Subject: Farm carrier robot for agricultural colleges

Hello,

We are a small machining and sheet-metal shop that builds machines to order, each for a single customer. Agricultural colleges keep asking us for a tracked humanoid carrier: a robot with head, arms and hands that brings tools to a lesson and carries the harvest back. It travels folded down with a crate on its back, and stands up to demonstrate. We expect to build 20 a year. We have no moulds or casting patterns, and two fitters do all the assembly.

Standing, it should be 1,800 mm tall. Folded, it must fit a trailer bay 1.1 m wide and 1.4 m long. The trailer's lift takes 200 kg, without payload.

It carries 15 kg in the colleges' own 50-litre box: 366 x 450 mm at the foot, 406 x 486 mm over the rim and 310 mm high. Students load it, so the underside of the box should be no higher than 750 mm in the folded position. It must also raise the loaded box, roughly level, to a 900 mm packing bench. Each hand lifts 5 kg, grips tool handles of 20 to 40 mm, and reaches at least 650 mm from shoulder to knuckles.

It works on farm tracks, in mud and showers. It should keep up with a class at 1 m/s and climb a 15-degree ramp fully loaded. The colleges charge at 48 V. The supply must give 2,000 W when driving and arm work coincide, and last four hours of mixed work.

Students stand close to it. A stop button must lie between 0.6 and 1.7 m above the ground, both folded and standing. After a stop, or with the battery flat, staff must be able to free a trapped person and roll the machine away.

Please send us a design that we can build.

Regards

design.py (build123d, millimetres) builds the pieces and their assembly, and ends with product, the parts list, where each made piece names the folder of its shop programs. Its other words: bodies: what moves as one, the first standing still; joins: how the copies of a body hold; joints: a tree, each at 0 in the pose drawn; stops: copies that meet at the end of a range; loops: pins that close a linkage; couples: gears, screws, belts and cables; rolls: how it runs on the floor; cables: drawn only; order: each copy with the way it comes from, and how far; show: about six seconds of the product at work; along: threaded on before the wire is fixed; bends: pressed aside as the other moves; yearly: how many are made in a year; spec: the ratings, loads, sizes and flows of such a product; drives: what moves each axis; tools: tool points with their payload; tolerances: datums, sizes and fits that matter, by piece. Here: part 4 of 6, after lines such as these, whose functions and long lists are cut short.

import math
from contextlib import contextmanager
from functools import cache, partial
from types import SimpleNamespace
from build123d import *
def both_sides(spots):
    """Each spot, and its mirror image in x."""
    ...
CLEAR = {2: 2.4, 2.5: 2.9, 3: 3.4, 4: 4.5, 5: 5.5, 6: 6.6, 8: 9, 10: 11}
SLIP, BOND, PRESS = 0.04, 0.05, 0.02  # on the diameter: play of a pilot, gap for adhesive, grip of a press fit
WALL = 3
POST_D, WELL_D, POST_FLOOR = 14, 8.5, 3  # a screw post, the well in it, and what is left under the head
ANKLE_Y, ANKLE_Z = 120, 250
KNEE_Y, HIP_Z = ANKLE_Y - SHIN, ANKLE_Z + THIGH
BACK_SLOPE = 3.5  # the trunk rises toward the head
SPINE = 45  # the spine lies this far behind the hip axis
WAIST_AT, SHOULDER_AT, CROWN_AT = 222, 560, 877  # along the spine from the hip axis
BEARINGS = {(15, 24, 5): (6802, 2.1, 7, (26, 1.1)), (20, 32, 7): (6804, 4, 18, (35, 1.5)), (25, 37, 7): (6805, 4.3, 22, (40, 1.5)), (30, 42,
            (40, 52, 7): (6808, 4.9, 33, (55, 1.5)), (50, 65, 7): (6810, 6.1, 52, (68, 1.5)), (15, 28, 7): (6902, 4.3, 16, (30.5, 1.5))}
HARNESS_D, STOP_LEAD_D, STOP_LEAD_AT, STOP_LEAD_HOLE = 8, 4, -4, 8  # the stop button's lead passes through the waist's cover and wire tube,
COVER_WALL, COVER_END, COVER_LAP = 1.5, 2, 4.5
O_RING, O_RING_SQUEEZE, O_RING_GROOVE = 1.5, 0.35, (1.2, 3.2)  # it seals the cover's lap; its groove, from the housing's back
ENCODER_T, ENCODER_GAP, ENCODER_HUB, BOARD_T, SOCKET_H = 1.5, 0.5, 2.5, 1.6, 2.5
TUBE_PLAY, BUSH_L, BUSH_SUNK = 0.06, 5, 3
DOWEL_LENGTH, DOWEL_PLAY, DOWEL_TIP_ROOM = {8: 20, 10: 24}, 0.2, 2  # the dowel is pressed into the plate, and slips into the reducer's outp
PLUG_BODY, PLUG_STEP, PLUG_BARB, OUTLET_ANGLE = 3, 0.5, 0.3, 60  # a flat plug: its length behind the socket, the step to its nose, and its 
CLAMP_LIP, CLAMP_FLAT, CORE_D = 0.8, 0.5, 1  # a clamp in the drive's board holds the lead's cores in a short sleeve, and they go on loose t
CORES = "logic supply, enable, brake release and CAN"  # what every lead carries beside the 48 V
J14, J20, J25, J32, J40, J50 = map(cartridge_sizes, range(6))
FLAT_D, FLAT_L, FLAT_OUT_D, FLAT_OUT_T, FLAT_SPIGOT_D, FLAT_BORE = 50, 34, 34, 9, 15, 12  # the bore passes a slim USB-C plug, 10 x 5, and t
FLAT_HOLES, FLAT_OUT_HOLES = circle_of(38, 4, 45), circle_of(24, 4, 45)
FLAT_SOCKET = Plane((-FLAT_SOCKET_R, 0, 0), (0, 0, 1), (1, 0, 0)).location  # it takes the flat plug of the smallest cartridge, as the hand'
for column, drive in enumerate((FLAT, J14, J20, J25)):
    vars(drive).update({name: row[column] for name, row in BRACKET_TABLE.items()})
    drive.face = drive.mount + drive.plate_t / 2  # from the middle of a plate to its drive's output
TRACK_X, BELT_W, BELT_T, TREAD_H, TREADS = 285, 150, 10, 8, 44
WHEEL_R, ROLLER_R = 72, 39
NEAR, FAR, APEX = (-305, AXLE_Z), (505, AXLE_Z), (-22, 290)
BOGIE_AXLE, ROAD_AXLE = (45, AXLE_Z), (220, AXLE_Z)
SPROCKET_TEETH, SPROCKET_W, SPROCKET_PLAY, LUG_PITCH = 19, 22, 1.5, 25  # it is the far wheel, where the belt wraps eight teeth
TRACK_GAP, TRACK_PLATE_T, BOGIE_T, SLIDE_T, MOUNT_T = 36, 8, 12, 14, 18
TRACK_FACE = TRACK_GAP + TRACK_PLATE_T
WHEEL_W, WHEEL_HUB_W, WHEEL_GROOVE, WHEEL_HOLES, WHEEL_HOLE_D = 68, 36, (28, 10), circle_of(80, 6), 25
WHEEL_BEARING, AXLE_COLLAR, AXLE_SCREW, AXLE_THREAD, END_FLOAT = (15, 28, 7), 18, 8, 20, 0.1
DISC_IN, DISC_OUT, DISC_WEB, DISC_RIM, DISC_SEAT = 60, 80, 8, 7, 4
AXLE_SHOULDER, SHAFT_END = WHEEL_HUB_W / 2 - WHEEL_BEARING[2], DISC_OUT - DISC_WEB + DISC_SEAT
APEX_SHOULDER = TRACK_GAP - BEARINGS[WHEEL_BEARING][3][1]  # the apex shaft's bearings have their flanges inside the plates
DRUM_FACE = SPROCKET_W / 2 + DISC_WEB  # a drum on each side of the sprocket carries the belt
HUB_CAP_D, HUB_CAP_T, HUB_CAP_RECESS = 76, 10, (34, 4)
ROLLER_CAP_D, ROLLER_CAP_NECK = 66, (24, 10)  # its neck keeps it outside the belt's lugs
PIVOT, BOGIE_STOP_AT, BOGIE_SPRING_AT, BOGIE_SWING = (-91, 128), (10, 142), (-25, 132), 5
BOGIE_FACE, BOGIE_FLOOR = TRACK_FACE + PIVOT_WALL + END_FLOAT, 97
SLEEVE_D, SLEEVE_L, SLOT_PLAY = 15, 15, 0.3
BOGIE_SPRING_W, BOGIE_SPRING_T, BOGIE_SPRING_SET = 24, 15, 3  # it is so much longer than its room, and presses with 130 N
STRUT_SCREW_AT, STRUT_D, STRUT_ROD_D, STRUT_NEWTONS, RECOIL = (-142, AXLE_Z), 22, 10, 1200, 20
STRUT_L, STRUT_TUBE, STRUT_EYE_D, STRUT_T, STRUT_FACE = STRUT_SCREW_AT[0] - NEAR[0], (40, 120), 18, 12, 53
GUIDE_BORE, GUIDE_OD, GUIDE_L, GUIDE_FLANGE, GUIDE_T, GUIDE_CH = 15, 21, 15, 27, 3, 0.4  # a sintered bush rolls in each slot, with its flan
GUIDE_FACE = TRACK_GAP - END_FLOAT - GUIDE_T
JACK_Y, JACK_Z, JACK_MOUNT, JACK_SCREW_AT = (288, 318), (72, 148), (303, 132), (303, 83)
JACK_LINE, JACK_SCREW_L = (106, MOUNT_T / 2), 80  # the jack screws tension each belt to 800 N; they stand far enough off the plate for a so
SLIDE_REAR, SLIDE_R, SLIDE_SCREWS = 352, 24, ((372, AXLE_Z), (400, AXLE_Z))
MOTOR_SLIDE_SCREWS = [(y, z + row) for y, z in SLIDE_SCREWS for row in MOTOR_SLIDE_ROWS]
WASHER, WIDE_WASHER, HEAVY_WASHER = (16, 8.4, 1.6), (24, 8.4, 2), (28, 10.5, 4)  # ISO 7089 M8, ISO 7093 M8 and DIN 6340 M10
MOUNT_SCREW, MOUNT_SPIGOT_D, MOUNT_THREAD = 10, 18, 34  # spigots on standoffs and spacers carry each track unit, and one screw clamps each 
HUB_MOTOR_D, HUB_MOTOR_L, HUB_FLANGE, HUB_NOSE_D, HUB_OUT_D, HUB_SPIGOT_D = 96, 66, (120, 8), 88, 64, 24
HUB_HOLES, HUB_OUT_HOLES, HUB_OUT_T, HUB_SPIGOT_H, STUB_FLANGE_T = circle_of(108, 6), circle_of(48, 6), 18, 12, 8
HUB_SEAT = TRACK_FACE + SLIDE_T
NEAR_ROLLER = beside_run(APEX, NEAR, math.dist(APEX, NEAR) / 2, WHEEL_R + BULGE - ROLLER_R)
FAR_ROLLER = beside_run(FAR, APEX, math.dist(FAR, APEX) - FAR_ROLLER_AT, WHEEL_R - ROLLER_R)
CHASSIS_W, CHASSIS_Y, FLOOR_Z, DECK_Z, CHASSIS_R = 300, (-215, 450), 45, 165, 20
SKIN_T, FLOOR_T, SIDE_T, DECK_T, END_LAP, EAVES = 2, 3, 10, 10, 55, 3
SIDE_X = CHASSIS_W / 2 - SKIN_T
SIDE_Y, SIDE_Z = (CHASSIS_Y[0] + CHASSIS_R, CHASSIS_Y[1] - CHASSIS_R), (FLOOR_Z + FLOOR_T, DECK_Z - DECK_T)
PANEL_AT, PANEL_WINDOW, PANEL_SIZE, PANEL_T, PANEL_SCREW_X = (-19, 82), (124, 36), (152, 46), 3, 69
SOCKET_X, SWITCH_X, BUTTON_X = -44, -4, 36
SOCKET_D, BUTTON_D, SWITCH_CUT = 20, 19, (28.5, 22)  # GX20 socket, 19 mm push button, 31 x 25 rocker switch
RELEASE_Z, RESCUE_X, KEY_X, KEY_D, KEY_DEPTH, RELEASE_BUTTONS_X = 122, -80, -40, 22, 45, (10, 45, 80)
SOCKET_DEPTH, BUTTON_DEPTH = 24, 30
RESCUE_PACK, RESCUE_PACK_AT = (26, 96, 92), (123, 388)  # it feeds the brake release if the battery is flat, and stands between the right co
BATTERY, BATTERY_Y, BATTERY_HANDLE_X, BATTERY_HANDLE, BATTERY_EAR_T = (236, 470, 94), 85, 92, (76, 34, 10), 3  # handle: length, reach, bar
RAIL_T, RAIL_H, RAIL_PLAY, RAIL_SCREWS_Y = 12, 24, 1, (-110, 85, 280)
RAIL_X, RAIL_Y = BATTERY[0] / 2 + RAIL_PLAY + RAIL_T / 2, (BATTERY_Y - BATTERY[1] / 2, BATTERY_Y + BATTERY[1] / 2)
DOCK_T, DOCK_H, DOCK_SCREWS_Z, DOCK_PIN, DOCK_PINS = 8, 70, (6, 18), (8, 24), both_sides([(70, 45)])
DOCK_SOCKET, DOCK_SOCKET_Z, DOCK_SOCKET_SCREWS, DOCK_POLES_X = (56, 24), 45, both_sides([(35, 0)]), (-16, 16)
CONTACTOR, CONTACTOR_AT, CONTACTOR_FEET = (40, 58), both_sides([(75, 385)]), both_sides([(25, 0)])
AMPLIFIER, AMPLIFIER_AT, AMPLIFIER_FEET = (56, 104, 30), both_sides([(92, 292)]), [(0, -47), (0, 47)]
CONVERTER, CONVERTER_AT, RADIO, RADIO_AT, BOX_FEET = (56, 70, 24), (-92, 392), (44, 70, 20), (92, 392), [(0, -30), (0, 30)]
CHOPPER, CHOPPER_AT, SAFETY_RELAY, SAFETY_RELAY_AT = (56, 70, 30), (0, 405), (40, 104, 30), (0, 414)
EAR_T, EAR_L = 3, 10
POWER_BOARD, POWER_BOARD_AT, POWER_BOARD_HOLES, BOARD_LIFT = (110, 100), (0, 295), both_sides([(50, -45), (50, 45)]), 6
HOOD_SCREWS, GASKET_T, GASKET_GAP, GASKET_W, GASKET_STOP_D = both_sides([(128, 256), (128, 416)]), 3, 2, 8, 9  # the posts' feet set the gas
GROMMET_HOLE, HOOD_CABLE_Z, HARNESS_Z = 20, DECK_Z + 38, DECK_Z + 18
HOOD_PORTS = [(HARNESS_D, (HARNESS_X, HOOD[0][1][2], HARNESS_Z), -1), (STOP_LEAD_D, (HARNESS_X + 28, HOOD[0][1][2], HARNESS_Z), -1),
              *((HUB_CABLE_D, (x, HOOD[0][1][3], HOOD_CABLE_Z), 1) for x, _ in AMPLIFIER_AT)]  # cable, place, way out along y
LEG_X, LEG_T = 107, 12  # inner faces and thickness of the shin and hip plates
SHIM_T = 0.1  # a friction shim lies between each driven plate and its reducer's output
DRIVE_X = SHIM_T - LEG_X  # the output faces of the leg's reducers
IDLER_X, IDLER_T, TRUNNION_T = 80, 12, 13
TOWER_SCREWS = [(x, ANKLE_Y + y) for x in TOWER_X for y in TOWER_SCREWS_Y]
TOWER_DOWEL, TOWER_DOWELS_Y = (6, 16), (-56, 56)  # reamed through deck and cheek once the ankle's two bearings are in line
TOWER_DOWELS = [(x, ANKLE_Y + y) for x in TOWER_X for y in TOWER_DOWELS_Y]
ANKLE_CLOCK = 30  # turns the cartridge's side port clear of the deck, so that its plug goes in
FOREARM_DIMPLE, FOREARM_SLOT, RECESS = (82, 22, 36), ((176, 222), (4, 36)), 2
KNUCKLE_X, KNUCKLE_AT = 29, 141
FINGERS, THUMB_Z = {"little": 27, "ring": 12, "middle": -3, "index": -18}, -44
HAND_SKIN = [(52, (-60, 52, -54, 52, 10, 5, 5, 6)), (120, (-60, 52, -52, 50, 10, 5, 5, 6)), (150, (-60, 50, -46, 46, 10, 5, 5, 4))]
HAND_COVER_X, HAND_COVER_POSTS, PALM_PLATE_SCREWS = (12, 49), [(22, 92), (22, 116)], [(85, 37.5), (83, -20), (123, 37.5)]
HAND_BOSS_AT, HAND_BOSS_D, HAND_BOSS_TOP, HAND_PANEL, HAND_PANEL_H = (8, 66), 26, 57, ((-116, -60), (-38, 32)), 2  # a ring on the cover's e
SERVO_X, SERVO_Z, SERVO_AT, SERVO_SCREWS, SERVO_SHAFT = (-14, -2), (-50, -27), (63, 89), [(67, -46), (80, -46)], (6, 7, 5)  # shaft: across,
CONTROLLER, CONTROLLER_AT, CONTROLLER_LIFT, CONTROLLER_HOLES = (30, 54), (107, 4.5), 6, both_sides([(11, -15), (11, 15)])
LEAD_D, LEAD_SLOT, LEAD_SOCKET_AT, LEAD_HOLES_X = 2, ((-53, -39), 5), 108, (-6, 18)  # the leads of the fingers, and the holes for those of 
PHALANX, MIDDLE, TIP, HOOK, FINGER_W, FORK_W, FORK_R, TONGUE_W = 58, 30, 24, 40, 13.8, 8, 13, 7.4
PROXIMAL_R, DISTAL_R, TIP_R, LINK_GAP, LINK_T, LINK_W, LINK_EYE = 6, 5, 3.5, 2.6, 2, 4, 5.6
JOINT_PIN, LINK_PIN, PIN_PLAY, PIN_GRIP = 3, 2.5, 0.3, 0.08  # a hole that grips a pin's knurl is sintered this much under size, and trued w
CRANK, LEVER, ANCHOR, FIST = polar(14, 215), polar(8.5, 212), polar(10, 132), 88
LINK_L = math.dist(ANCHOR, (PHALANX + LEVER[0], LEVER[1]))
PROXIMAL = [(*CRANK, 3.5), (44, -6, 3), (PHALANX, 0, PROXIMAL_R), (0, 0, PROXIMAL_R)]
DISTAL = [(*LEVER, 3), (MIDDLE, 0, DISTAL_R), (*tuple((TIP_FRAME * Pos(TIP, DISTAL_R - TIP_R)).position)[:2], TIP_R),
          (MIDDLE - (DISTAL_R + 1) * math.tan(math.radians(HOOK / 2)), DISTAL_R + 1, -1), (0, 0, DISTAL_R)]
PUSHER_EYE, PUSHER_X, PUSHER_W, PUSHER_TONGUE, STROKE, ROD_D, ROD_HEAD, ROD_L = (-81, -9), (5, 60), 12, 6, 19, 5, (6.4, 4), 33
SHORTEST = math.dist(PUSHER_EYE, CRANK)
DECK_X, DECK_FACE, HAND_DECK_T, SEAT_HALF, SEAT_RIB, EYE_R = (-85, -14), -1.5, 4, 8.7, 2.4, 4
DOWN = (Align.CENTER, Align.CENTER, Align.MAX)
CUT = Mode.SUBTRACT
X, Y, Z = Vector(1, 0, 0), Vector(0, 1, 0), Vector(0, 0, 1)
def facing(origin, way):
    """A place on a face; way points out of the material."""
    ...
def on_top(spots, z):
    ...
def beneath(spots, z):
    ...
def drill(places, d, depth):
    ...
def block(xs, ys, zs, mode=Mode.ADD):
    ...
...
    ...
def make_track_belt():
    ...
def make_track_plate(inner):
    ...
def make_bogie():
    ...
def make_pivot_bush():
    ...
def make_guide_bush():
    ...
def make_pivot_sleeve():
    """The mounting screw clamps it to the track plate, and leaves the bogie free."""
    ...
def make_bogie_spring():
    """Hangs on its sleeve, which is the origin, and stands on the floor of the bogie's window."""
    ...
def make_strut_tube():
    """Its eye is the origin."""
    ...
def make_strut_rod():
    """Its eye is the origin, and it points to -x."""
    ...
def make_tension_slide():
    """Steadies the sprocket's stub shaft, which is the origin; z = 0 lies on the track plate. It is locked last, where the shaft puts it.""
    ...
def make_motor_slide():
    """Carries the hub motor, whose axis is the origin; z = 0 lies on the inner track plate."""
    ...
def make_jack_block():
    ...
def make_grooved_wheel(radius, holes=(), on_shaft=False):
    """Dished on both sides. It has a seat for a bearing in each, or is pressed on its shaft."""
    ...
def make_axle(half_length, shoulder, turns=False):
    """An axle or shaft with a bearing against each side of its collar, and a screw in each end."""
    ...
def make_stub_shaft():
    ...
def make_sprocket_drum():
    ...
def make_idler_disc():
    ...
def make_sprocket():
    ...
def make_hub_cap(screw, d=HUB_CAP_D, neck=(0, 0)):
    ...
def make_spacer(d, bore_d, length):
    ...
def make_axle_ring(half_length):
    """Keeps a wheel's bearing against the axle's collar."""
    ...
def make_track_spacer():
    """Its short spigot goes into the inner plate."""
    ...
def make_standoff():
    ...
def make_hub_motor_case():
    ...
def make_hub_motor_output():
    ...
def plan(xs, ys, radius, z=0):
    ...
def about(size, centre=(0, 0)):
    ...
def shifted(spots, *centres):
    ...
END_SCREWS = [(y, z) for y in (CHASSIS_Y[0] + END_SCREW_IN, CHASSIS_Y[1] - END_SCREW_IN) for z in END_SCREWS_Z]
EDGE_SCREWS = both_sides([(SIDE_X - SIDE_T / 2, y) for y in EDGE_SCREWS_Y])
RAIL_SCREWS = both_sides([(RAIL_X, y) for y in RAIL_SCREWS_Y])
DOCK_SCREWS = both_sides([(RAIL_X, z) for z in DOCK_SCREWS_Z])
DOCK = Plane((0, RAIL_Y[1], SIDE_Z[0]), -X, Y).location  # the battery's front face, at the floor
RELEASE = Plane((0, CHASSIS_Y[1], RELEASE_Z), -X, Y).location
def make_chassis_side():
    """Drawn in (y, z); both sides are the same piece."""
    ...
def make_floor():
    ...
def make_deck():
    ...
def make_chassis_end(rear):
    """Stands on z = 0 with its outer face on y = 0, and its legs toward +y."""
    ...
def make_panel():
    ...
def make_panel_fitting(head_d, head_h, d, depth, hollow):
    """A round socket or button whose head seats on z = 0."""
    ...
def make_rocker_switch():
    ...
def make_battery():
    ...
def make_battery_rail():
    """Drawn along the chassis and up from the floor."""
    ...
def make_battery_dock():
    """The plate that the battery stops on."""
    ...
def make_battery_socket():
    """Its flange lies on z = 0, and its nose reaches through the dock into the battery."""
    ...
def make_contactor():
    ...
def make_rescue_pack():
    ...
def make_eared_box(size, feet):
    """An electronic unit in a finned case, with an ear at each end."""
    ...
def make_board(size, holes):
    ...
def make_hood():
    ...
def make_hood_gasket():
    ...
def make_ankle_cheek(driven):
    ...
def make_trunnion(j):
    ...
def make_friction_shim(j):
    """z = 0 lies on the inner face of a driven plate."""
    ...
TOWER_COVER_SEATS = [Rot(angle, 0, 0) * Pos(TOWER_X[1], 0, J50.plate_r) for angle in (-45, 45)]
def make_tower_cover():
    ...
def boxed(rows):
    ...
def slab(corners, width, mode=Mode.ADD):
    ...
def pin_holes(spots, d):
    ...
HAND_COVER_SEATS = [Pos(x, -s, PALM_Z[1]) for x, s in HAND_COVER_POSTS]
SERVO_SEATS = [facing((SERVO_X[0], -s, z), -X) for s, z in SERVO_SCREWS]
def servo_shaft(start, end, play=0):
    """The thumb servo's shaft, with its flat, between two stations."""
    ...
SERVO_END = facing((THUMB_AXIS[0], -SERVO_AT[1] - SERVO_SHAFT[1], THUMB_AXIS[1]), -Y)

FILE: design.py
def make_servo_case():
    with BuildPart() as case:
        block(SERVO_X, [-s for s in SERVO_AT], SERVO_Z)
        drill([SERVO_END * Pos(0, 0, -SERVO_SHAFT[1])], SERVO_SHAFT[0] + 0.1, 8)
        drill(SERVO_SEATS, CLEAR[2], SERVO_X[1] - SERVO_X[0])
    return case.part


def make_servo_output():
    with BuildPart() as output:
        add(servo_shaft(SERVO_AT[1] - 7.9, -SERVO_END.position.Y))
        drill([SERVO_END], 2, 6)
    return output.part


def make_controller():
    """x points to the wrist."""
    socket = CONTROLLER_AT[0] - LEAD_SOCKET_AT
    with BuildPart() as board:
        extrude(plan(*about(CONTROLLER), 2), BOARD_T)
        block((-7, 7), (-7, 7), (BOARD_T, BOARD_T + 2))
        block((9, 15), (-3, 3), (BOARD_T, BOARD_T + 4))  # the socket for its lead's flat plug
        for side in (-1, 1):
            block((8, 13), (side * 19, side * 26), (BOARD_T, BOARD_T + 4))  # thumb and servo
        for z in FINGERS.values():
            block((socket - 5, socket), about([7], [z - CONTROLLER_AT[1]])[0], (-4.5, 0))
        drill(on_top(CONTROLLER_HOLES, BOARD_T), CLEAR[2], BOARD_T)
    return board.part


def make_hand_cover():
    rows, (wrap, wall) = boxed(HAND_SKIN), HAND_COVER_X
    with BuildPart() as cover:
        faceted(rows, Plane.XZ)
        skin = cover.part
        faceted(rows, Plane.XZ, WALL, mode=CUT)
        extrude(outline([(-100, -100), (wall, -100), (wall, 0), (wrap, 0), (wrap, 100), (-100, 100)], Plane.XZ), 200, mode=CUT)
        extrude(outline([(0, -KNUCKLE_AT + 18), (wall, -HAND_SKIN[-1][0] - 1), (0, -HAND_SKIN[-1][0] - 1)]), 100, mode=CUT)
        (x, station), (_, back, _, top, *_) = HAND_BOSS_AT, HAND_SKIN[0][1]
        disc(HAND_BOSS_D, top - WALL, HAND_BOSS_TOP, at=(x, -station))
        drill([Pos(x, -station, HAND_BOSS_TOP)], HAND_BOSS_D - 10, RECESS)
        extrude(Plane.YZ.offset(back) * plan(*HAND_PANEL, 14), HAND_PANEL_H, X, taper=30)
        add(posts(HAND_COVER_SEATS, skin, 10))
        wells(HAND_COVER_SEATS, 3, 6.5)
    return cover.part


def make_proximal():
    with BuildPart() as phalanx:
        slab(PROXIMAL, FINGER_W)
        for x in (0, PHALANX):
            disc(2 * FORK_R, -FORK_W / 2, FORK_W / 2, CUT, (x, 0))
        block((-20, 0), (-20, 0), (-FORK_W / 2, FORK_W / 2), CUT)
        extrude(slot((0, 7.5), (PHALANX, -6.5), 10), LINK_GAP / 2, both=True, mode=CUT)
        pin_holes([tuple(Vector(ANCHOR).rotate(Axis.Z, -FIST))[:2]], LINK_PIN + 2)  # clears the link's pin in the fist
        pin_holes([CRANK], LINK_PIN - PIN_GRIP)
        pin_holes([(0, 0)], JOINT_PIN + PIN_PLAY)
        pin_holes([(PHALANX, 0)], JOINT_PIN - PIN_GRIP)
    return phalanx.part


def make_distal():
    with BuildPart() as phalanx:
        slab(DISTAL, FINGER_W)
        for side in (-1, 1):
            block((-20, 9.5), (-20, 20), (side * TONGUE_W / 2, side * FINGER_W), CUT)
        block((-20, 4), (-20, 20), (-LINK_GAP / 2, LINK_GAP / 2), CUT)
        pin_holes([(0, 0)], JOINT_PIN + PIN_PLAY)
        pin_holes([LEVER], LINK_PIN - PIN_GRIP)
    return phalanx.part


def make_finger_link():
    with BuildPart() as link:
        extrude(slot((0, 0), (LINK_L, 0), LINK_W), LINK_T)
        for x in (0, LINK_L):
            disc(LINK_EYE, 0, LINK_T, at=(x, 0))
        drill(on_top([(0, 0), (LINK_L, 0)], LINK_T), LINK_PIN + PIN_PLAY, LINK_T)
    return link.part


def make_pusher_case():
    """Its rear eye is the origin."""
    (head, head_l), section = ROD_HEAD, about((PUSHER_W, PUSHER_W))
    start = SHORTEST - ROD_L - head_l
    with BuildPart() as case:
        block(PUSHER_X, *section)
        slab([(0, 0, EYE_R - 0.5), (PUSHER_X[0] + 1, 0, EYE_R)], PUSHER_TONGUE)
        block((start, start + head_l + STROKE), *about((head + 0.1, head + 0.1)), CUT)
        drill([facing((PUSHER_X[1], 0, 0), X)], ROD_D + 0.1, 6)
        pin_holes([(0, 0)], JOINT_PIN + 0.1)
    return case.part


def make_pusher_rod():
    """Its eye is the origin."""
    head, head_l = ROD_HEAD
    with BuildPart() as rod:
        with Locations(facing((3, 0, 0), X)):
            Cylinder(ROD_D / 2, ROD_L + 3, align=DOWN)
        block((-ROD_L - head_l, -ROD_L), (-head / 2, head / 2), (-head / 2, head / 2))
        pin_holes([(0, 0)], LINK_PIN + 0.1)
    return rod.part


# The parts list, and the places, bodies and order of all copies, filled in as the robot is put together
RED, DARK, GREY, SILVER, BLACK = "#7d1519 paint", "#34353b paint", "#62646e paint", "aluminium", "#1c1c1f paint"
ALLOY = "aluminium 6061-T6"
pieces, makers, places = {}, {}, {}
bodies = {"chassis": []}
joints, joins, stops, bends, couples, loops, drives, tools, cables, order = ([] for _ in range(10))
benches = [order]


def made(name, make, material=ALLOY, finish=SILVER, **more):
    pieces[name], makers[name] = {"folder": name.lower().replace(" ", "_"), "material": material, "finish": finish, **more}, make
    return name


def printed(name, make, finish):
    return made(name, make, "PA12", finish)


def handed(name, make, finish, side):
    return printed(f"Right {name}", make, finish) if side > 0 else printed(f"Left {name}", partial(mirrored, make), finish)


def bought(name, make, sold_as, material=None, finish=None, grams=None, **more):
    given = {"bought": sold_as, "material": material, "finish": finish, "grams": grams, **more}
    pieces[name], makers[name] = {key: value for key, value in given.items() if value}, make
    return name


def copy(name, place, body):
    places.setdefault(name, []).append(place)
    bodies.setdefault(body, []).append(f"{name}-{len(places[name])}")
    return bodies[body][-1]


def way(place, local=Z):
    """A direction of that place, in the product's frame."""
    return (place * Pos(local)).position - place.position


def step(copies, direction=None, travel=150):
    benches[-1].append({"put": list(copies), **({"from": [round(v, 6) for v in direction], "travel": travel} if direction else {})})
    return list(copies)


def steer(copies, *moves):
    """Puts copies in by several straight moves, given from their place outward."""
    benches[-1].append({"put": list(copies), "path": [[round(v, 6) for v in move] for move in moves]})
    return list(copies)


def fit(name, place, body, direction=None, travel=150):
    return step([copy(name, place, body)], direction, travel)[0]


@contextmanager
def aside(name):
    """What is fitted within is built on a bench of its own, and put in later as "@name"."""
    benches.append([])
    yield "@" + name
    order.append({"group": name, "steps": benches.pop()})


def screws(m, length, frame, seats, body, style="ISO4762", lift=0, well=0):
    """Screws whose heads bear at seats, or lift above them."""
    size = f"{m:g}x{length:g}" if style == "TAPPING" else f"M{m:g}x{length:g}"
    kind = {"ISO4762": "Cap screw", "ISO7380": "Button screw", "ISO10642": "Countersunk screw", "TAPPING": "Tapping screw"}[style]
    name = bought(f"{kind} {size}", partial(make_screw, m, length, style), f"{style} {size}", finish="blackened steel")
    ways = {}
    for seat in seats:
        ways.setdefault(tuple(round(v, 6) for v in way(frame * seat)), []).append(copy(name, frame * seat * Pos(0, 0, lift), body))
    for direction, names in ways.items():
        step(names, Vector(direction), length + 10 + well)


def shell_screws(frame, seats, body, m=4, length=8, well=40):
    screws(m, length, frame, seats, body, "ISO7380", POST_FLOOR, well)


def pin(d, length, place, body, grips):
    """A pin, centred on place and pressed into grips; one that goes into nylon is knurled."""
    if pieces[grips.rpartition("-")[0]]["material"] == "PA12":
        kind = bought(f"Knurled pin {d:g}x{length:g}", partial(make_pin, d, length, True), f"hardened hinge pin {d:g} x {length:g} with a straight knurl at one end",
                      "stainless steel 420", "stainless steel", round(0.0062 * d * d * length, 2))
    else:
        kind = bought(f"Pin {d:g}x{length:g}", partial(make_pin, d, length), f"ISO2338 {d:g}x{length:g}")
    joins.append([fit(kind, place * Pos(0, 0, -length / 2), body, way(place), length + 10), grips, "press"])


def bearing(sizes, place, outer_body, inner_body, direction, travel=60, flanged=False):
    (number, kilonewtons, grams, _), (d, outside, width) = BEARINGS[sizes], sizes
    sold_as = f"sealed ball bearing {'F' * flanged}{number}-2RS C3, {d} x {outside} x {width}{', flanged' * flanged}, radial, {kilonewtons} kN"
    rings = [copy(bought(f"{'Flanged bearing' if flanged else 'Bearing'} {d}x{outside} {which} ring", partial(make_bearing_ring, sizes, which == "outer", flanged),
                         sold_as, "bearing steel", "ground steel", share * grams), place, body) for which, body, share in (("outer", outer_body, 0.6), ("inner", inner_body, 0.4))]
    return step(rings, direction, travel)


def grommet(hole, d, wall, place, body, panel):
    """A grommet that is slit on one side, so that it goes round a cable which has its plugs."""
    kind = bought(f"Grommet {hole}x{d}", partial(make_grommet, hole, d, wall), f"split grommet for a {hole} mm hole in a {wall} mm wall, bore {d}", "rubber EPDM", "black rubber", round(hole ** 2 / 140, 1))
    joins.append([fit(kind, place, body, way(place), 15), panel, "snap"])


def hinge(name, on, moves, place, axis, limits=None):
    joints.append({"name": name, "type": "hinge", "on": on, "moves": moves, "at": list(place.position), "axis": list(axis), **({"range": list(limits)} if limits else {})})


def located(frame, origin, z, x, side=1):
    """A place in frame; on the left side (-1), its mirror image, for pieces that are symmetric in their own y."""
    flip = lambda v: Vector(side * Vector(v).X, Vector(v).Y, Vector(v).Z)
    return frame * Plane(origin=flip(origin), x_dir=flip(x), z_dir=flip(z)).location


def sided(seats, side):
    """The seats of a right-hand piece, or those of its mirror image."""
    return [located(Location(), seat.position, way(seat), way(seat, X), side) for seat in seats]


def route(body, frame, *stations, side=1):
    """Points of a cable on that body, each x, y, z and its heading; side -1 mirrors them."""
    flip = lambda v: Vector(side * v.X, v.Y, v.Z)
    return [[body, list((frame * Pos(flip(Vector(point)))).position), list(way(frame, flip(heading.normalized())))] for *point, heading in stations]


def cable(d, *legs, finish="black rubber"):
    cables.append({"d": d, "finish": finish, "through": [station for leg in legs for station in leg]})


WORLD = Location()
SIDES = {"left": -1, "right": 1}


def flat_plug(name, sizes, amps, place, body, socket, *moves):
    """moves: its further way out, once it has left the socket."""
    width, height, nose = sizes
    kind = bought(name, partial(make_flat_plug, *sizes), f"keyed flat cable plug {width} x {height} with a latch, engaging {nose} mm, 7 contacts: 48 V {amps} A, {CORES}",
                  "PA6", "white plastic", round(width * height * nose / 300, 1))
    joins.append([*steer([copy(kind, place, body)], way(place, -X) * (nose + 0.5), *moves), socket, "snap"])


def drive_plug(plug, place, body, drive, travel=0):
    """It is pushed into its socket, and its own latch holds it"""
    kind = bought(plug.name, partial(make_drive_plug, plug), f"keyed cable plug with a latch and a sealing lip, 48 V {plug.amps} A, {CORES}", "PA6", "black plastic", plug.grams)
    joins.append([fit(kind, place, body, way(place, -X), travel or plug.nose + 0.5), drive, "press"])

def cartridge(name, j, place, fixed, turning, axis, limits, speed, clock=0, reverse=False, later=False):
    """Builds a joint cartridge on the bench, slides it into its plate and screws it there. reverse: its housing is on the link that moves.
    later: its last plug hangs on a lead that comes from another bench; what is returned plugs that in."""
    n, rotor, out, back = j.size, name + " rotor", way(place), way(place, -Z)
    reducer = (f"strain wave reducer, hollow unit {n} with {j.cup} cup, crossed roller output bearing, floating input bearing, and seals on both sides, {j.ratio} to 1, "
               f"mean torque limit {j.mean_limit} N m")
    motor = f"frameless motor kit 48 V, {j.slots} slots, {j.motor_d} x {j.stack}, bore {j.rotor_bore}, {j.motor_torque} N m"
    brake = f"thin hollow spring-applied brake {j.brake_torque} N m, 24 V, bore {j.tail_d} with a flat, {j.body_d - 5} x {j.brake_t}"
    part = lambda label, make, *about, **more: bought(f"{label} {n}", partial(make, j), *about, **more)
    with aside(name + " gear") as gear:
        ring, output, generator = step([
            copy(part("Reducer ring", make_reducer_ring, reducer, "alloy steel", "grey steel", 0.46 * j.reducer_grams), place, fixed),
            copy(part("Reducer output", make_reducer_output, reducer, "bearing steel", "bright steel", 0.3 * j.reducer_grams,
                      threads=tapped_holes(on_top(j.out_holes, 0), j.out_screw, j.out_t - 1.5)), place * Rot(0, 0, clock), turning),
            copy(part("Wave generator", make_wave_generator, reducer, "alloy steel", "bright steel", 0.24 * j.reducer_grams,
                      threads=tapped_holes(beneath(j.shaft_holes, j.input_z), j.shaft_screw, 3 * j.shaft_screw)), place, rotor)])
        shaft = fit(made(f"Rotor shaft {n}", partial(make_rotor_shaft, j), "aluminium 7075-T6", threads=tail_thread(j, True, j.tail_z, j.nut_z + 1)), place, rotor, back, 30)
        screws(j.shaft_screw, j.shaft_screw_length, place, beneath(j.shaft_holes, j.input_z - j.shaft_flange_t), rotor)
        magnets = fit(part("Motor rotor", make_rotor, motor, "steel ring with neodymium magnets", "nickel", j.rotor_grams), place, rotor, back, 90)
        bush = fit(bought(f"Tube bush {n}", partial(make_spacer, j.bush_d + 2 * PRESS, j.tube_d, BUSH_L), f"dry-running polymer plain bush {j.tube_d} x {j.bush_d} x {BUSH_L}", "PTFE", "yellow plastic",
                          round((j.bush_d ** 2 - j.tube_d ** 2) * BUSH_L / 850, 1)), place * Pos(0, 0, j.tail_z + BUSH_SUNK), rotor, back, 20)
        tube = fit(made(f"Wire tube {n}", partial(make_wire_tube, j)), place, turning, back, 10 - j.tube_z)
    with aside(name + " cartridge") as unit:
        housing = fit(made(f"Motor housing {n}", partial(make_motor_housing, j), finish=BLACK), place, fixed)
        sleeve = bought(f"Lead sleeve {n}", partial(make_spacer, j.lead_hole - 2 * BOND, j.lead_d + 0.1, j.bulkhead_z - j.back_z),
                        f"nylon sleeving {j.lead_hole - 2 * BOND:g} x {j.lead_d + 0.1:g}, cut to length", "PA6", "white plastic", 0.1)
        joins.append([fit(sleeve, place * Pos(*j.motor_lead, j.back_z), fixed, back, 15), housing, "glue"])
        stator = fit(part("Motor stator", make_stator, motor, "laminated silicon steel and copper", "copper", j.stator_grams), place, fixed, out, -j.back_z)
        step([gear], out, 10 - j.tube_z)
        _, inner = bearing(j.bearing, place * Pos(0, 0, j.race_z), fixed, rotor, back, 45, flanged=True)
        step([copy(part("Brake body", make_brake_body, brake, "mild steel S235", "zinc steel", 0.88 * j.brake_grams), place, fixed),
              copy(part("Brake disc", make_brake_disc, brake, "steel hub, disc with linings", "black linings", 0.12 * j.brake_grams), place, rotor)], back, 40)
        screws(j.cover_screw, j.brake_screw_length, place, beneath(j.brake_holes, j.brake_screw_z), fixed)
        encoder = lambda label, d: bought(f"{label} encoder ring {n}", partial(make_encoder_ring, j, label == "Output"), f"absolute magnetic encoder ring, bore {d}",
                                          "mild steel S235", "black magnetic rim on steel", round(d / 6, 1))
        fit(encoder("Motor", j.tail_d), place, rotor, back, 15)
        fit(made(f"Shaft nut {n}", partial(make_shaft_nut, j), "stainless steel 303", "stainless steel", threads=tail_thread(j, False, 0, j.nut_t)), place * Pos(0, 0, j.tail_z), rotor, back, 15)
        reference = fit(encoder("Output", j.tube_d), place, turning, back, 15)
        drive = fit(part("Servo drive", make_servo_drive, f"round servo drive 48 V {j.drive_amps} A, {j.body_d - 5} across, with CAN, logic supply, safe torque off, two encoder readers, "
                         "24 V brake output, and a release input that feeds the brake by itself and shorts the motor", "FR4", "green plastic", j.drive_grams), place, fixed, back, 20)
        if j.tube_plug:  # the next lead is threaded through the wire tube from the output, with this plug first
            flat_plug(f"Tube plug {n}", j.tube_plug, j.outlet_amps, place * j.outlet, fixed, drive)
            leads = " and ".join(f"{d} mm" for _, d in j.tube_leads)
            clamp = part("Lead clamp", make_lead_clamp, f"split strain-relief bush for a {j.tube_bore:g} mm hole with a flat, clamping {leads} cable", "PA6", "black plastic", round(j.tube_bore ** 2 / 350, 1))
            joins.append([fit(clamp, place, fixed, back, 10), drive, "snap"])
        sold_as = f"split sealing insert for a {j.tube_bore:g} mm bore, gripping {leads} cable" if j.tube_plug else f"blind sealing plug for a {j.tube_bore:g} mm bore"
        joins.append([fit(part("Tube seal", make_tube_seal, sold_as, "rubber EPDM", "black rubber", round(j.tube_bore ** 2 / (130 if j.tube_leads else 180), 1)), place, turning, out, 15), output, "press"])
        fit(part("Cover O-ring", make_cover_ring, f"O-ring {math.floor(j.groove_d)} x {O_RING}", "rubber NBR", "black rubber", round(j.groove_d / 150, 1)), place, fixed, back, 50)
        cover = fit(made(f"Joint cover {n}", partial(make_joint_cover, j)), place, fixed, back, 50)
        screws(j.cover_screw, j.cover_screw_length, place, beneath(j.cover_holes, j.end_z), fixed)
    step([unit], out, 10 - j.end_z)
    screws(j.screw, j.screw_length, place, on_top(j.holes, j.rim_t - j.seat), fixed)
    for d, spot, start in ((j.lead_d, j.motor_lead, j.stack_z - j.stack - j.overhang), (2.5, j.brake_lead, j.brake_z)):
        cable(d, route(fixed, place, (*spot, start, -Z), (*spot, j.board_z + SOCKET_H, -Z)))
    if j.tube_plug:
        cable(CORE_D, route(fixed, place * j.outlet, (-PLUG_BODY, 0, 0, -X)), route(fixed, place, (j.tube_leads[0][0], 0, j.board_z - BOARD_T, Z)))
    for port in j.ports[:-1] if later else j.ports:
        drive_plug(j.plug, place * port, fixed, drive)
    if j is J32:
        grommet(STOP_LEAD_HOLE, STOP_LEAD_D, COVER_END, place * facing((STOP_LEAD_AT, 0, j.end_z), -Z), fixed, cover)
    joins.extend([[stator, housing, "glue"], [magnets, shaft, "glue"], [tube, output, "glue"], [inner, shaft, "press"], [bush, shaft, "press"], [reference, tube, "press"]])
    hinge(name, *((turning, fixed) if reverse else (fixed, turning)), place, axis, limits)
    hinge(rotor, fixed, rotor, place, axis)
    couples.append({"follows": rotor, "drive": name, "ratio": j.ratio if reverse else -j.ratio, "between": [generator, output], "unit": True})
    drives.append({"joint": name, "by": [stator, magnets], "rated": j.rated, "peak": j.peak, "speed": speed, "brake": True})
    return partial(drive_plug, j.plug, place * j.ports[-1], fixed, drive)


def flat_actuator(name, place, fixed, turning, axis, limits, speed, clock=0):
    """Sets a flat actuator on its plate; the screws come from behind the plate. What is returned plugs its lead in."""
    sold_as = f"sealed flat hollow servo actuator {FLAT_D} x {FLAT_L}, bore {FLAT_BORE}, 48 V, strain wave 100 to 1, 5 N m, with drive, encoder, brake and release input"
    case = bought("Flat actuator case", make_flat_actuator_case, sold_as, "aluminium", "black paint", 230, threads=tapped_holes(beneath(FLAT_HOLES, 0), 3, 10))
    output = bought("Flat actuator output", make_flat_actuator_output, sold_as, "alloy steel", "bright steel", 60, threads=tapped_holes(on_top(FLAT_OUT_HOLES, FLAT_L), 3, 8))
    parts = step([copy(case, place, fixed), copy(output, place * Rot(0, 0, clock), turning)], way(place), 30)
    hinge(name, fixed, turning, place, axis, limits)
    drives.append({"joint": name, "by": parts, "rated": 5, "peak": 12, "speed": speed, "brake": True})
    return partial(flat_plug, "Actuator plug", J14.tube_plug, J14.outlet_amps, place * FLAT_SOCKET, fixed, parts[0])


def across(x):
    """For plates drawn in (y, z): their z = 0 face lies at this x."""
    return Plane.YZ.offset(x).location


def track_unit(label, side):
    middle, joint, apex = side * TRACK_X, label + " track", label + " apex idler"
    hub = lambda spot, u=0, out=1: Plane((middle + side * u, *spot), Y, X * side * out).location
    layer = lambda out, u, t: across(middle + min(side * out * u, side * out * (u + t)))
    heads = lambda m, length, spots, u, out, body="chassis": screws(m, length, WORLD, [hub(spot, out * u, out) for spot in spots], body)
    outward, cap_t, followers = X * side, HUB_CAP_T - HUB_CAP_RECESS[1], []
    wheel = made("Track wheel", partial(make_grooved_wheel, WHEEL_R, WHEEL_HOLES), finish=BLACK)
    roller = made("Carrier roller", partial(make_grooved_wheel, ROLLER_R))
    bogie, recoil, running, guides = label + " bogie", label + " recoil", [], {}
    stainless = lambda name, make, *sizes: made(name, partial(make, *sizes), "stainless steel 303", "stainless steel")
    fixed, swinging, sliding = ((stainless(axle, make_axle, half, AXLE_SHOULDER), stainless(ring, make_axle_ring, reach), on) for axle, half, ring, reach, on in (
        ("Axle", TRACK_GAP, "Axle ring", TRACK_GAP, "chassis"), ("Bogie axle", BOGIE_FACE, "Bogie ring", BOGIE_FACE, bogie), ("Recoil axle", STRUT_FACE, "Recoil ring", GUIDE_FACE, recoil)))
    for name, piece, spot, (axle, ring, on) in (("near idler", wheel, NEAR, sliding), ("bogie wheel", wheel, BOGIE_AXLE, swinging), ("road wheel", wheel, ROAD_AXLE, fixed),
                                                ("near roller", roller, NEAR_ROLLER, fixed), ("far roller", roller, FAR_ROLLER, fixed)):
        body = f"{label} {name}"
        with aside(body) as group:
            rim = fit(piece, hub(spot), body)
            fit(axle, hub(spot), on, outward, 100)
            for out in (1, -1):
                outer, _ = bearing(WHEEL_BEARING, hub(spot, out * AXLE_SHOULDER, out), body, on, outward * out, 50)
                joins.append([outer, rim, "press"])
                fit(ring, hub(spot, out * WHEEL_HUB_W / 2, out), on, outward * out, 40)
                if on == recoil:
                    guide = bought("Guide bush", make_guide_bush, "flanged sintered bush 15 x 21 x 15, flange 27 x 3", "sintered bronze SINT-A50, oil-soaked", "bronze", 21)
                    guides[out] = fit(guide, hub(spot, out * (GUIDE_FACE + GUIDE_T), -out), on, outward * out, 25)
        hinge(body, on, body, hub(spot), -X)
        running.append(group)
        followers.append((body, rim))
    with aside(apex) as group:
        shaft = fit(made("Idler shaft", partial(make_axle, SHAFT_END, APEX_SHOULDER, True), "stainless steel 303", "stainless steel"), hub(APEX), apex)
        rim = fit(made("Apex wheel", partial(make_grooved_wheel, WHEEL_R, WHEEL_HOLES, True), finish=BLACK), hub(APEX), apex, outward, 120)
        apex_rings = {out: bearing(WHEEL_BEARING, hub(APEX, out * APEX_SHOULDER, out), "chassis", apex, outward * out, 50, flanged=True) for out in (1, -1)}
    joins.extend([[rim, shaft, "press"], *([inner, shaft, "press"] for _, inner in apex_rings.values())])
    running.append(group)
    followers.append((apex, rim))
    with aside(joint + " drive") as drive:
        fit(made("Motor slide", make_motor_slide, finish=BLACK), hub(FAR, -TRACK_FACE, -1), "chassis")
        sold_as = "sealed planetary hub gear motor 48 V 750 W, 20 to 1, 45 N m, 150 rpm, with 24 V brake and encoder"
        lug = min((place.position for place in along_belt(2 * TREADS)), key=lambda spot: -spot.X)
        clocked = Pos(middle, *FAR) * Rot(math.degrees(math.atan2(lug.Y - FAR[1], lug.X - FAR[0])), 0, 0) * Plane((0, 0, 0), Y, outward).location
        motor = step([copy(bought("Hub motor case", make_hub_motor_case, sold_as, "aluminium", "black paint", 3600), hub(FAR), "chassis"),
                      copy(bought("Hub motor output", make_hub_motor_output, sold_as, "alloy steel", "bright steel", 600,
                                  threads=tapped_holes(on_top(HUB_OUT_HOLES, -DRUM_FACE), 6, 13)), clocked, joint)], -outward, 55)
        screws(6, 20, hub(FAR), beneath(HUB_HOLES, -HUB_SEAT - HUB_FLANGE[1]), "chassis")
        drum = made("Sprocket drum", make_sprocket_drum, finish=BLACK)
        fit(drum, clocked * Rot(180, 0, 0), joint, outward, 35)
        sprocket = fit(made("Sprocket", make_sprocket, finish=BLACK), clocked, joint, outward, 20)
        fit(drum, clocked, joint, outward, 20)
        with aside(label + " stub") as group:
            stub = fit(made("Stub shaft", make_stub_shaft, "stainless steel 303", "stainless steel"), clocked, joint)
            _, inner = bearing(WHEEL_BEARING, hub(FAR, TRACK_FACE), "chassis", joint, outward, 40)
        joins.append([inner, stub, "press"])
        step([group], outward, 35)
        screws(6, 55, clocked, on_top(HUB_OUT_HOLES, DRUM_FACE + STUB_FLANGE_T), joint)
    with aside(label + " track unit") as unit:
        plates = {-1: fit(made("Inner track plate", partial(make_track_plate, True)), layer(-1, TRACK_GAP, TRACK_PLATE_T), "chassis")}
        for group in running:
            step([group], outward, 130)
        step([copy(made("Track spacer", make_track_spacer), hub(spot), "chassis") for spot in (PIVOT, JACK_MOUNT)], outward, 100)
        plates[1] = fit(made("Outer track plate", partial(make_track_plate, False)), layer(1, TRACK_GAP, TRACK_PLATE_T), "chassis", outward, 60)
        joins.extend([apex_rings[out][0], plate, "press"] for out, plate in plates.items())
        step([drive], Y, 100)
        for out in (-1, 1):
            direction = outward * out
            heads(8, 25, [ROAD_AXLE, NEAR_ROLLER], TRACK_FACE, out)
            fit(made("Roller cap", partial(make_hub_cap, AXLE_SCREW, ROLLER_CAP_D, ROLLER_CAP_NECK)), hub(FAR_ROLLER, out * TRACK_FACE, out), "chassis", direction, 30)
            heads(8, 40, [FAR_ROLLER], TRACK_FACE + ROLLER_CAP_NECK[1] + cap_t, out)
            spacer = lambda length: bought(f"Spacer {SLEEVE_D}x{length}", partial(make_spacer, SLEEVE_D, WASHER[1], length), f"steel spacer for M8, {SLEEVE_D} x {length}",
                                           "mild steel S235", "zinc steel", round(0.95 * length))
            with aside(f"{bogie} {out + 2}") as group:
                cheek = fit(made("Bogie", make_bogie), layer(out, BOGIE_FACE, BOGIE_T), bogie)
                bush = bought("Pivot bush", make_pivot_bush, "flanged composite bush 30 x 34 x 16, flange 42", "mild steel strip with sintered bronze and PTFE lining", "tin-plated steel", 31)
                joins.append([fit(bush, hub(PIVOT, out * BOGIE_FACE, -out), bogie, -direction, 20), cheek, "press"])
            step([group], direction, 40)
            heads(8, 25, [BOGIE_AXLE], BOGIE_FACE + BOGIE_T, out, bogie)
            stop, _ = step([copy(spacer(SLEEVE_L), hub(spot, out * TRACK_FACE, out), "chassis") for spot in (BOGIE_STOP_AT, BOGIE_SPRING_AT)], direction, 30)
            block_at = Pos(0, *BOGIE_SPRING_AT) * layer(out, TRACK_FACE, BOGIE_SPRING_T)
            bends.append([fit(made("Bogie spring", make_bogie_spring, "rubber NR", "black rubber"), block_at, "chassis", direction, 30), cheek])
            wide = bought("Wide washer M8", partial(make_spacer, *WIDE_WASHER), "large washer ISO7093 M8, 24 x 2", "mild steel S235", "zinc steel", 6)
            step([copy(wide, hub(spot, out * (TRACK_FACE + SLEEVE_L), out), "chassis") for spot in (BOGIE_STOP_AT, BOGIE_SPRING_AT)], direction, 20)
            heads(8, 25, [BOGIE_STOP_AT, BOGIE_SPRING_AT], TRACK_FACE + SLEEVE_L + WIDE_WASHER[2], out)
            stops.extend({"joint": bogie, "at": end, "between": [cheek, stop]} for end in (0, BOGIE_SWING))
            fit(spacer(STRUT_FACE - TRACK_FACE), hub(STRUT_SCREW_AT, out * TRACK_FACE, out), "chassis", direction, 20)
            sold_as, eye = f"gas spring with eyes {STRUT_ROD_D}/{STRUT_D}, stroke {RECOIL + 2}, length {STRUT_L + 1}, {STRUT_NEWTONS} N", out * (STRUT_FACE + STRUT_T / 2)
            step([copy(bought("Strut tube", make_strut_tube, sold_as, "mild steel S235", "#b5714e paint", 150), hub(NEAR, eye, out), recoil),
                  copy(bought("Strut rod", make_strut_rod, sold_as, "steel C35", "chrome", 75), hub(STRUT_SCREW_AT, eye, out), "chassis")], direction, 40)
            heads(8, 30, [STRUT_SCREW_AT], STRUT_FACE + STRUT_T, out)
            fit(made("Hub cap", partial(make_hub_cap, AXLE_SCREW)), hub(NEAR, out * (STRUT_FACE + STRUT_T), out), recoil, direction, 30)
            heads(8, 35, [NEAR], STRUT_FACE + STRUT_T + cap_t, out, recoil)
            stops.extend({"joint": recoil, "at": end, "between": [guides[out], plates[out]]} for end in (0, RECOIL))
            if out > 0:
                fit(made("Tension slide", make_tension_slide), hub(FAR, TRACK_FACE), "chassis", direction, 50)
            washer, spots = bought("Washer M8", partial(make_spacer, *WASHER), "ISO7089 M8", finish="zinc steel"), SLIDE_SCREWS if out > 0 else MOTOR_SLIDE_SCREWS
            step([copy(washer, hub(spot, out * HUB_SEAT, out), "chassis") for spot in spots], direction, 20)
            heads(8, 25, spots, HUB_SEAT + WASHER[2], out)
            jack = layer(out, TRACK_FACE, MOUNT_T)
            fit(made("Jack block", make_jack_block), jack, "chassis", direction, 40)
            heads(6, 25, [JACK_SCREW_AT], TRACK_FACE + MOUNT_T, out)
            with aside(f"{label} jack screw {out + 2}") as group:
                on_line = lambda y: jack * Plane((y, *JACK_LINE), Y, -X).location
                fit(bought("Jack screw", partial(make_bolt, 6, JACK_SCREW_L, 10, 4), f"ISO4017 M6x{JACK_SCREW_L}", finish="zinc steel"), on_line(SLIDE_REAR - JACK_SCREW_L), "chassis")
                fit(bought("Lock nut", partial(make_nut, 6, 10, 5.2), "ISO4032 M6", finish="zinc steel"), on_line(JACK_Y[0]), "chassis", Y, 60)
            step([group], -Y, SLIDE_REAR - JACK_Y[0] + 5)
        fit(made("Idler disc", make_idler_disc), hub(APEX, 0, -1), apex, -outward, 40)
        heads(8, 20, [APEX], DISC_OUT, -1, apex)
    sleeve = stainless("Pivot sleeve", make_pivot_sleeve)
    fit(sleeve, hub(PIVOT, -TRACK_FACE, -1), "chassis", outward, 30)
    step([unit], outward, 160)
    fit(sleeve, hub(PIVOT, TRACK_FACE), "chassis", outward, 30)
    fit(made("Pivot cap", partial(make_hub_cap, MOUNT_SCREW)), hub(PIVOT, TRACK_FACE + MOUNT_T), "chassis", outward, 30)
    heads(MOUNT_SCREW, 130, [PIVOT], TRACK_FACE + MOUNT_T + cap_t, 1)
    fit("Heavy washer", hub(JACK_MOUNT, TRACK_FACE + MOUNT_T), "chassis", outward, 30)
    heads(MOUNT_SCREW, 130, [JACK_MOUNT], TRACK_FACE + MOUNT_T + HEAVY_WASHER[2], 1)
    belt = copy(bought("Track belt", make_track_belt, f"corded rubber track belt {BELT_W} x {2 * LUG_PITCH} x {TREADS}, with two drive lugs to a tread", "rubber", "#2b2b2b rubber", 5200), across(middle), "chassis")
    order.append({"put": [belt], "in_place": "wound"})  # it is endless: with the drive slid right back and the outer discs off, it is worked over the wheels from outside
    for spot, body in ((FAR, joint), (APEX, apex)):
        fit("Idler disc", hub(spot), body, outward, 40)
        heads(8, 20, [spot], DISC_OUT, 1, body)
    hinge(joint, "chassis", joint, hub(FAR), -X)
    hinge(apex, "chassis", apex, hub(APEX), -X)
    hinge(bogie, "chassis", bogie, hub(PIVOT), X, (0, BOGIE_SWING))
    joints.append({"name": recoil, "type": "slide", "on": "chassis", "moves": recoil, "at": list(hub(NEAR).position), "axis": list(Y), "range": [0, RECOIL]})
    couples.extend({"follows": body, "drive": joint, "between": [wheel, sprocket], "belt": belt} for body, wheel in followers)
    drives.append({"joint": joint, "by": motor, "rated": 45, "peak": 110, "speed": 870, "brake": True})
    return [joint, sprocket]


def mount_board(name, size, holes, place, body):
    step([copy(bought("Board spacer", partial(make_spacer, 6, 3.2, BOARD_LIFT), f"nylon spacer 6 x 3.2 x {BOARD_LIFT}", "PA6", "white plastic", 0.15), place * Pos(*hole), body) for hole in holes], way(place), 20)
    fit(made(name, partial(make_board, size, holes), "FR4", "green plastic"), place * Pos(0, 0, BOARD_LIFT), body, way(place), 30)
    screws(3, 12, place, on_top(holes, BOARD_LIFT + BOARD_T), body)


def mount_box(name, size, feet, place, body, sold_as, grams, screw_length=8):
    fit(bought(name, partial(make_eared_box, size, feet), sold_as, "aluminium", "black paint", grams), place, body, way(place), 40)
    screws(4, screw_length, place, on_top(feet, EAR_T), body)


def panel_fitting(name, make, sold_as, finish, grams, d, pitch, flats, place, panel_t, body="chassis"):
    thread = lambda male, a, b: [{"male": male, "d": d, "pitch": pitch, "from": [0, 0, a], "to": [0, 0, b]}]
    fit(bought(name, make, sold_as, "PA6", finish, grams, threads=thread(True, -0.5, -13)), place, body, way(place), 45)
    fit(bought(name + " nut", partial(make_nut, d, flats, 4), sold_as, "nickel brass", "nickel", 4, threads=thread(False, 0, 4)), place * Pos(0, 0, -panel_t - 4), body, way(place, -Z), 50)

def chassis():
    fit(made("Floor", make_floor, finish=GREY), Pos(0, 0, FLOOR_Z), "chassis")
    for side in (-1, 1):
        with aside(f"chassis side {side + 2}") as group:
            fit(made("Chassis side", make_chassis_side, finish=GREY), across(min(side * SIDE_X, side * (SIDE_X - SIDE_T))), "chassis")
            feet = [Plane((side * SIDE_X, *spot), Y, X * side).location for spot in (PIVOT, JACK_MOUNT)]
            step([copy(made("Standoff", make_standoff, finish=BLACK), foot, "chassis") for foot in feet], X * side, 20)
            backs = [foot * facing((0, 0, -SIDE_T), -Z) for foot in feet]
            step([copy(bought("Heavy washer", partial(make_spacer, *HEAVY_WASHER), "hardened heavy washer DIN 6340 M10", "steel C45", "blackened steel", 16), back, "chassis") for back in backs], X * -side, 20)
            screws(10, 25, WORLD, backs, "chassis", lift=HEAVY_WASHER[2])
        step([group], Z, 120)
    screws(5, 12, WORLD, beneath(EDGE_SCREWS, FLOOR_Z), "chassis", "ISO7380")
    with aside("battery bay") as bay:
        dock = fit(made("Battery dock", make_battery_dock), DOCK, "chassis")
        for place in beneath(DOCK_PINS, DOCK_T - DOCK_PIN[1] / 2):
            pin(*DOCK_PIN, DOCK * place, "chassis", dock)
        socket = DOCK * Pos(0, DOCK_SOCKET_Z, DOCK_T)
        fit(bought("Battery socket", make_battery_socket, "floating blind-mate drawer socket, two 100 A poles and two pilot contacts, touch-proof", "PA6", "black plastic", 90), socket, "chassis", Y, 30)
        screws(4, 10, socket, on_top(DOCK_SOCKET_SCREWS, EAR_T), "chassis")
        step([copy(made("Battery rail", make_battery_rail), Pos(0, 0, SIDE_Z[0]) * across(side * RAIL_X - RAIL_T / 2), "chassis") for side in (-1, 1)], -Y, 30)
        screws(5, 20, DOCK, on_top(DOCK_SCREWS, DOCK_T), "chassis")
    step([bay], Y, 640)
    screws(5, 12, WORLD, beneath(RAIL_SCREWS, FLOOR_Z), "chassis", "ISO7380")
    mount_box("Brake chopper", CHOPPER, BOX_FEET, Pos(*CHOPPER_AT, SIDE_Z[0]), "chassis", "brake chopper with its resistor, switches at 58 V, 1500 W peak", 220, 6)
    contactor = bought("Contactor", make_contactor, "sealed DC contactor 100 A with a mirror contact and an auxiliary make contact, coil 48 V 3 W with suppressor", "PA6", "black plastic", 190, threads=tapped_holes(on_top(CONTACTOR_FEET, 8), 4, 8))
    step([copy(contactor, Pos(*spot, SIDE_Z[0]), "chassis") for spot in CONTACTOR_AT], Z, 120)
    screws(4, 10, WORLD, beneath(shifted(CONTACTOR_FEET, *CONTACTOR_AT), FLOOR_Z), "chassis", "ISO7380")
    sold_as = "sealed lithium iron phosphate pack 48 V 0.5 Ah, with management board, 50 mA charger, 2 A fuse, an input for an outside supply, and a diode each for pack and input"
    fit(bought("Rescue pack", make_rescue_pack, sold_as, "aluminium", "black paint", 400, threads=tapped_holes(beneath(BOX_FEET, 0), 4, 8)), Pos(*RESCUE_PACK_AT, SIDE_Z[0]), "chassis", Z, 120)
    screws(4, 10, WORLD, beneath(shifted(BOX_FEET, RESCUE_PACK_AT), FLOOR_Z), "chassis", "ISO7380")
    with aside("deck") as deck:
        fit(made("Deck", make_deck, finish=GREY), Pos(0, 0, SIDE_Z[1]), "chassis")
        ankle_tower()
        for spot in AMPLIFIER_AT:
            mount_box("Track amplifier", AMPLIFIER, AMPLIFIER_FEET, Pos(*spot, DECK_Z), "chassis",
                      "servo amplifier 48 V 50 A peak, with CAN, safe torque off, encoder input, 24 V brake output, and a release input that feeds the brake by itself", 260)
        mount_box("Converter", CONVERTER, BOX_FEET, Pos(*CONVERTER_AT, DECK_Z), "chassis", "DC converter 48 V to 24 V 1.5 A", 160)
        mount_box("Radio", RADIO, BOX_FEET, Pos(*RADIO_AT, DECK_Z), "chassis", "radio receiver 24 V with two stop contacts, tilt sensor and CAN", 80)
        mount_box("Safety relay", SAFETY_RELAY, AMPLIFIER_FEET, Pos(*SAFETY_RELAY_AT, DECK_Z) * Rot(0, 0, 90), "chassis",
                  "two-channel safety relay 24 V, PL d, with cross-fault watch, monitored start and three contacts", 150)
        mount_board("Power board", POWER_BOARD, POWER_BOARD_HOLES, Pos(*POWER_BOARD_AT, DECK_Z), "chassis")
    step([deck], Z, 40)
    screws(6, 20, WORLD, on_top(EDGE_SCREWS, DECK_Z), "chassis", "ISO7380")
    sold_as = "lithium iron phosphate battery 48 V 40 Ah, with management board, thermistor, 80 A fuse, 3 A fuse on its pilot contacts, and charge input behind a 10 A fuse and a diode"
    fit(bought("Battery", make_battery, sold_as, "mild steel S235", "blue paint", 18000), Pos(0, BATTERY_Y, SIDE_Z[0]), "chassis", -Y, RAIL_Y[1] - CHASSIS_Y[0] + 20)
    screws(6, 16, WORLD, [facing((side * RAIL_X, RAIL_Y[0] - BATTERY_EAR_T, SIDE_Z[0] + RAIL_H / 2), -Y) for side in (-1, 1)], "chassis")
    socket, button = partial(make_panel_fitting, 24, 2.5, SOCKET_D, SOCKET_DEPTH, 10), partial(make_panel_fitting, 22, 2, BUTTON_D, BUTTON_DEPTH, 0.5)
    with aside("rear end") as rear:
        fit(made("Rear end", partial(make_chassis_end, True), "aluminium 5052-H32", DARK), Pos(0, CHASSIS_Y[0], FLOOR_Z), "chassis")
        face = Plane((PANEL_AT[0], CHASSIS_Y[0] + SKIN_T, PANEL_AT[1]), X, -Y).location
        panel = fit(made("Panel", make_panel), face * Pos(0, 0, -PANEL_T), "chassis", Y, 20)
        screws(3, 6, face, on_top(both_sides([(PANEL_SCREW_X, 0)]), SKIN_T), "chassis", "ISO7380")
        panel_fitting("Charge socket", socket, "sealed round panel socket 20 mm, 4 recessed contacts, 250 V 10 A", "black plastic", 19, SOCKET_D, 1, 23, face * Pos(SOCKET_X, 0), PANEL_T)
        panel_fitting("Start button", button, "sealed flush push button for a 19 mm hole, one momentary contact, 5 A", "stainless steel", 25, BUTTON_D, 1, 22, face * Pos(BUTTON_X, 0), PANEL_T)
        switch = fit(bought("Main switch", make_rocker_switch, "sealed rectangular rocker switch 31 x 25, cut-out 28.5 x 22, 2-pole, 16 A", "PA6", "#7a1f28 plastic", 15), face * Pos(SWITCH_X, 0), "chassis", -Y, 40)
        joins.append([switch, panel, "snap"])
    step([rear], -Y, 70)
    with aside("front end") as front:
        fit(made("Front end", partial(make_chassis_end, False), "aluminium 5052-H32", DARK), Pos(0, CHASSIS_Y[1], FLOOR_Z) * Rot(0, 0, 180), "chassis")
        panel_fitting("Rescue socket", socket, "sealed round panel socket 20 mm, 2 recessed contacts, 250 V 10 A", "black plastic", 19, SOCKET_D, 1, 23, RELEASE * Pos(RESCUE_X, 0), SKIN_T)
        panel_fitting("Release key switch", partial(make_panel_fitting, 30, 9, KEY_D, KEY_DEPTH, 1), "sealed panel key switch 22 mm, 3 positions, maintained, 2 NO, 10 A", "chrome", 65, KEY_D, 1.5, 26,
                      RELEASE * Pos(KEY_X, 0), SKIN_T)
        for x in RELEASE_BUTTONS_X:
            panel_fitting("Release button", button, "sealed flush push button for a 19 mm hole, one momentary changeover contact, 5 A", "yellow plastic", 25, BUTTON_D, 1, 22, RELEASE * Pos(x, 0), SKIN_T)
    step([front], Y, 70)
    screws(5, 10, WORLD, [facing((side * CHASSIS_W / 2, *spot), X * side) for side in (-1, 1) for spot in END_SCREWS], "chassis", "ISO7380")
    fit(made("Hood gasket", make_hood_gasket, "foam", "black foam"), Pos(0, 0, DECK_Z), "chassis", Z, 60)
    with aside("hood") as group:
        hood = fit(printed("Hood", make_hood, GREY), WORLD, "chassis")
        for d, spot, out in HOOD_PORTS:
            grommet(GROMMET_HOLE, d, WALL, facing(spot, Y * out), "chassis", hood)
    step([group], Z, 100)
    shell_screws(WORLD, on_top(HOOD_SCREWS, DECK_Z + GASKET_GAP), "chassis", 4, 12)


BACK = Pos(0, KNEE_Y, HIP_Z) * Rot(BACK_SLOPE, 0, 0)  # pelvis and trunk: y along the spine, z toward the back
WAIST = BACK * Plane((0, WAIST_AT, SPINE), Z, Y).location


def pivot(y, z, side, x=Z):
    """The inner face of a shin or hip plate, on one of the three axes."""
    return Plane((side * LEG_X, y, z), x, X * side).location


def output_face(y, z, x=Z):
    """The reducer's output on one of those axes, under the plate's friction shim."""
    return pivot(y, z, -1, x) * Pos(0, 0, -SHIM_T)


ANKLE = output_face(ANKLE_Y, ANKLE_Z) * Rot(0, 0, ANKLE_CLOCK)


def trunnion(j, place, cheek, fixed, turning):
    with aside(f"trunnion {len(joins)}") as group:
        stub = fit(made(f"Trunnion {j.size}", partial(make_trunnion, j), "aluminium 7075-T6"), place, turning)
        outer, inner = bearing(j.bearing, place * Pos(0, 0, IDLER_X + IDLER_T - LEG_X - j.bearing[2]), fixed, turning, -X, 20)
    step([group], X, 30)
    joins.extend([[outer, cheek, "press"], [inner, stub, "press"]])


def leg_plate(name, place, body, side, *outputs):
    """Sets a shin or hip plate on. The left one first gets a dowel, and a friction shim over it, for each of outputs (cartridge, place on its inner face):
    it lies with its outer face on the press's anvil, and the dowels go in until they stop there."""
    if side > 0:
        return fit(name, place, body, X, 30)
    with aside(body + " plate") as group:
        plate = fit(name, place, body)
        for j, face in outputs:
            length = DOWEL_LENGTH[j.dowel]
            pin(j.dowel, length, face * facing((*j.dowel_at, LEG_T - length / 2), -Z), body, plate)
            shim = bought(f"Friction shim {j.size}", partial(make_friction_shim, j), f"diamond-coated steel friction shim {SHIM_T} thick, cut to drawing", "alloy steel", "nickel", round(j.out_d ** 2 / 2400, 1))
            fit(shim, face, body, X, 20)
    step([group], -X, 30)
    return plate


def ankle_tower():
    centre = Pos(0, ANKLE_Y, ANKLE_Z)
    driven = fit(made("Ankle drive cheek", partial(make_ankle_cheek, True)), centre * Plane((DRIVE_X + J50.mount + J50.plate_t, 0, 0), -Y, -X).location, "chassis", Z, 30)
    cheek = fit(made("Ankle idler cheek", partial(make_ankle_cheek, False)), centre * across(IDLER_X), "chassis", Z, 30)
    for place in beneath(TOWER_DOWELS, DECK_Z):
        pin(*TOWER_DOWEL, place, "chassis", cheek if place.position.X > 0 else driven)
    screws(8, 20, WORLD, beneath(TOWER_SCREWS, SIDE_Z[1]), "chassis")
    cartridge("ankle", J50, ANKLE, "chassis", "shin", -X, (0, 90), 12, -ANKLE_CLOCK)
    trunnion(J50, pivot(ANKLE_Y, ANKLE_Z, 1), cheek, "chassis", "shin")
    fit(printed("Tower cover", make_tower_cover, DARK), centre, "chassis", Z, 190)
    shell_screws(centre, TOWER_COVER_SEATS, "chassis", 4, 10)
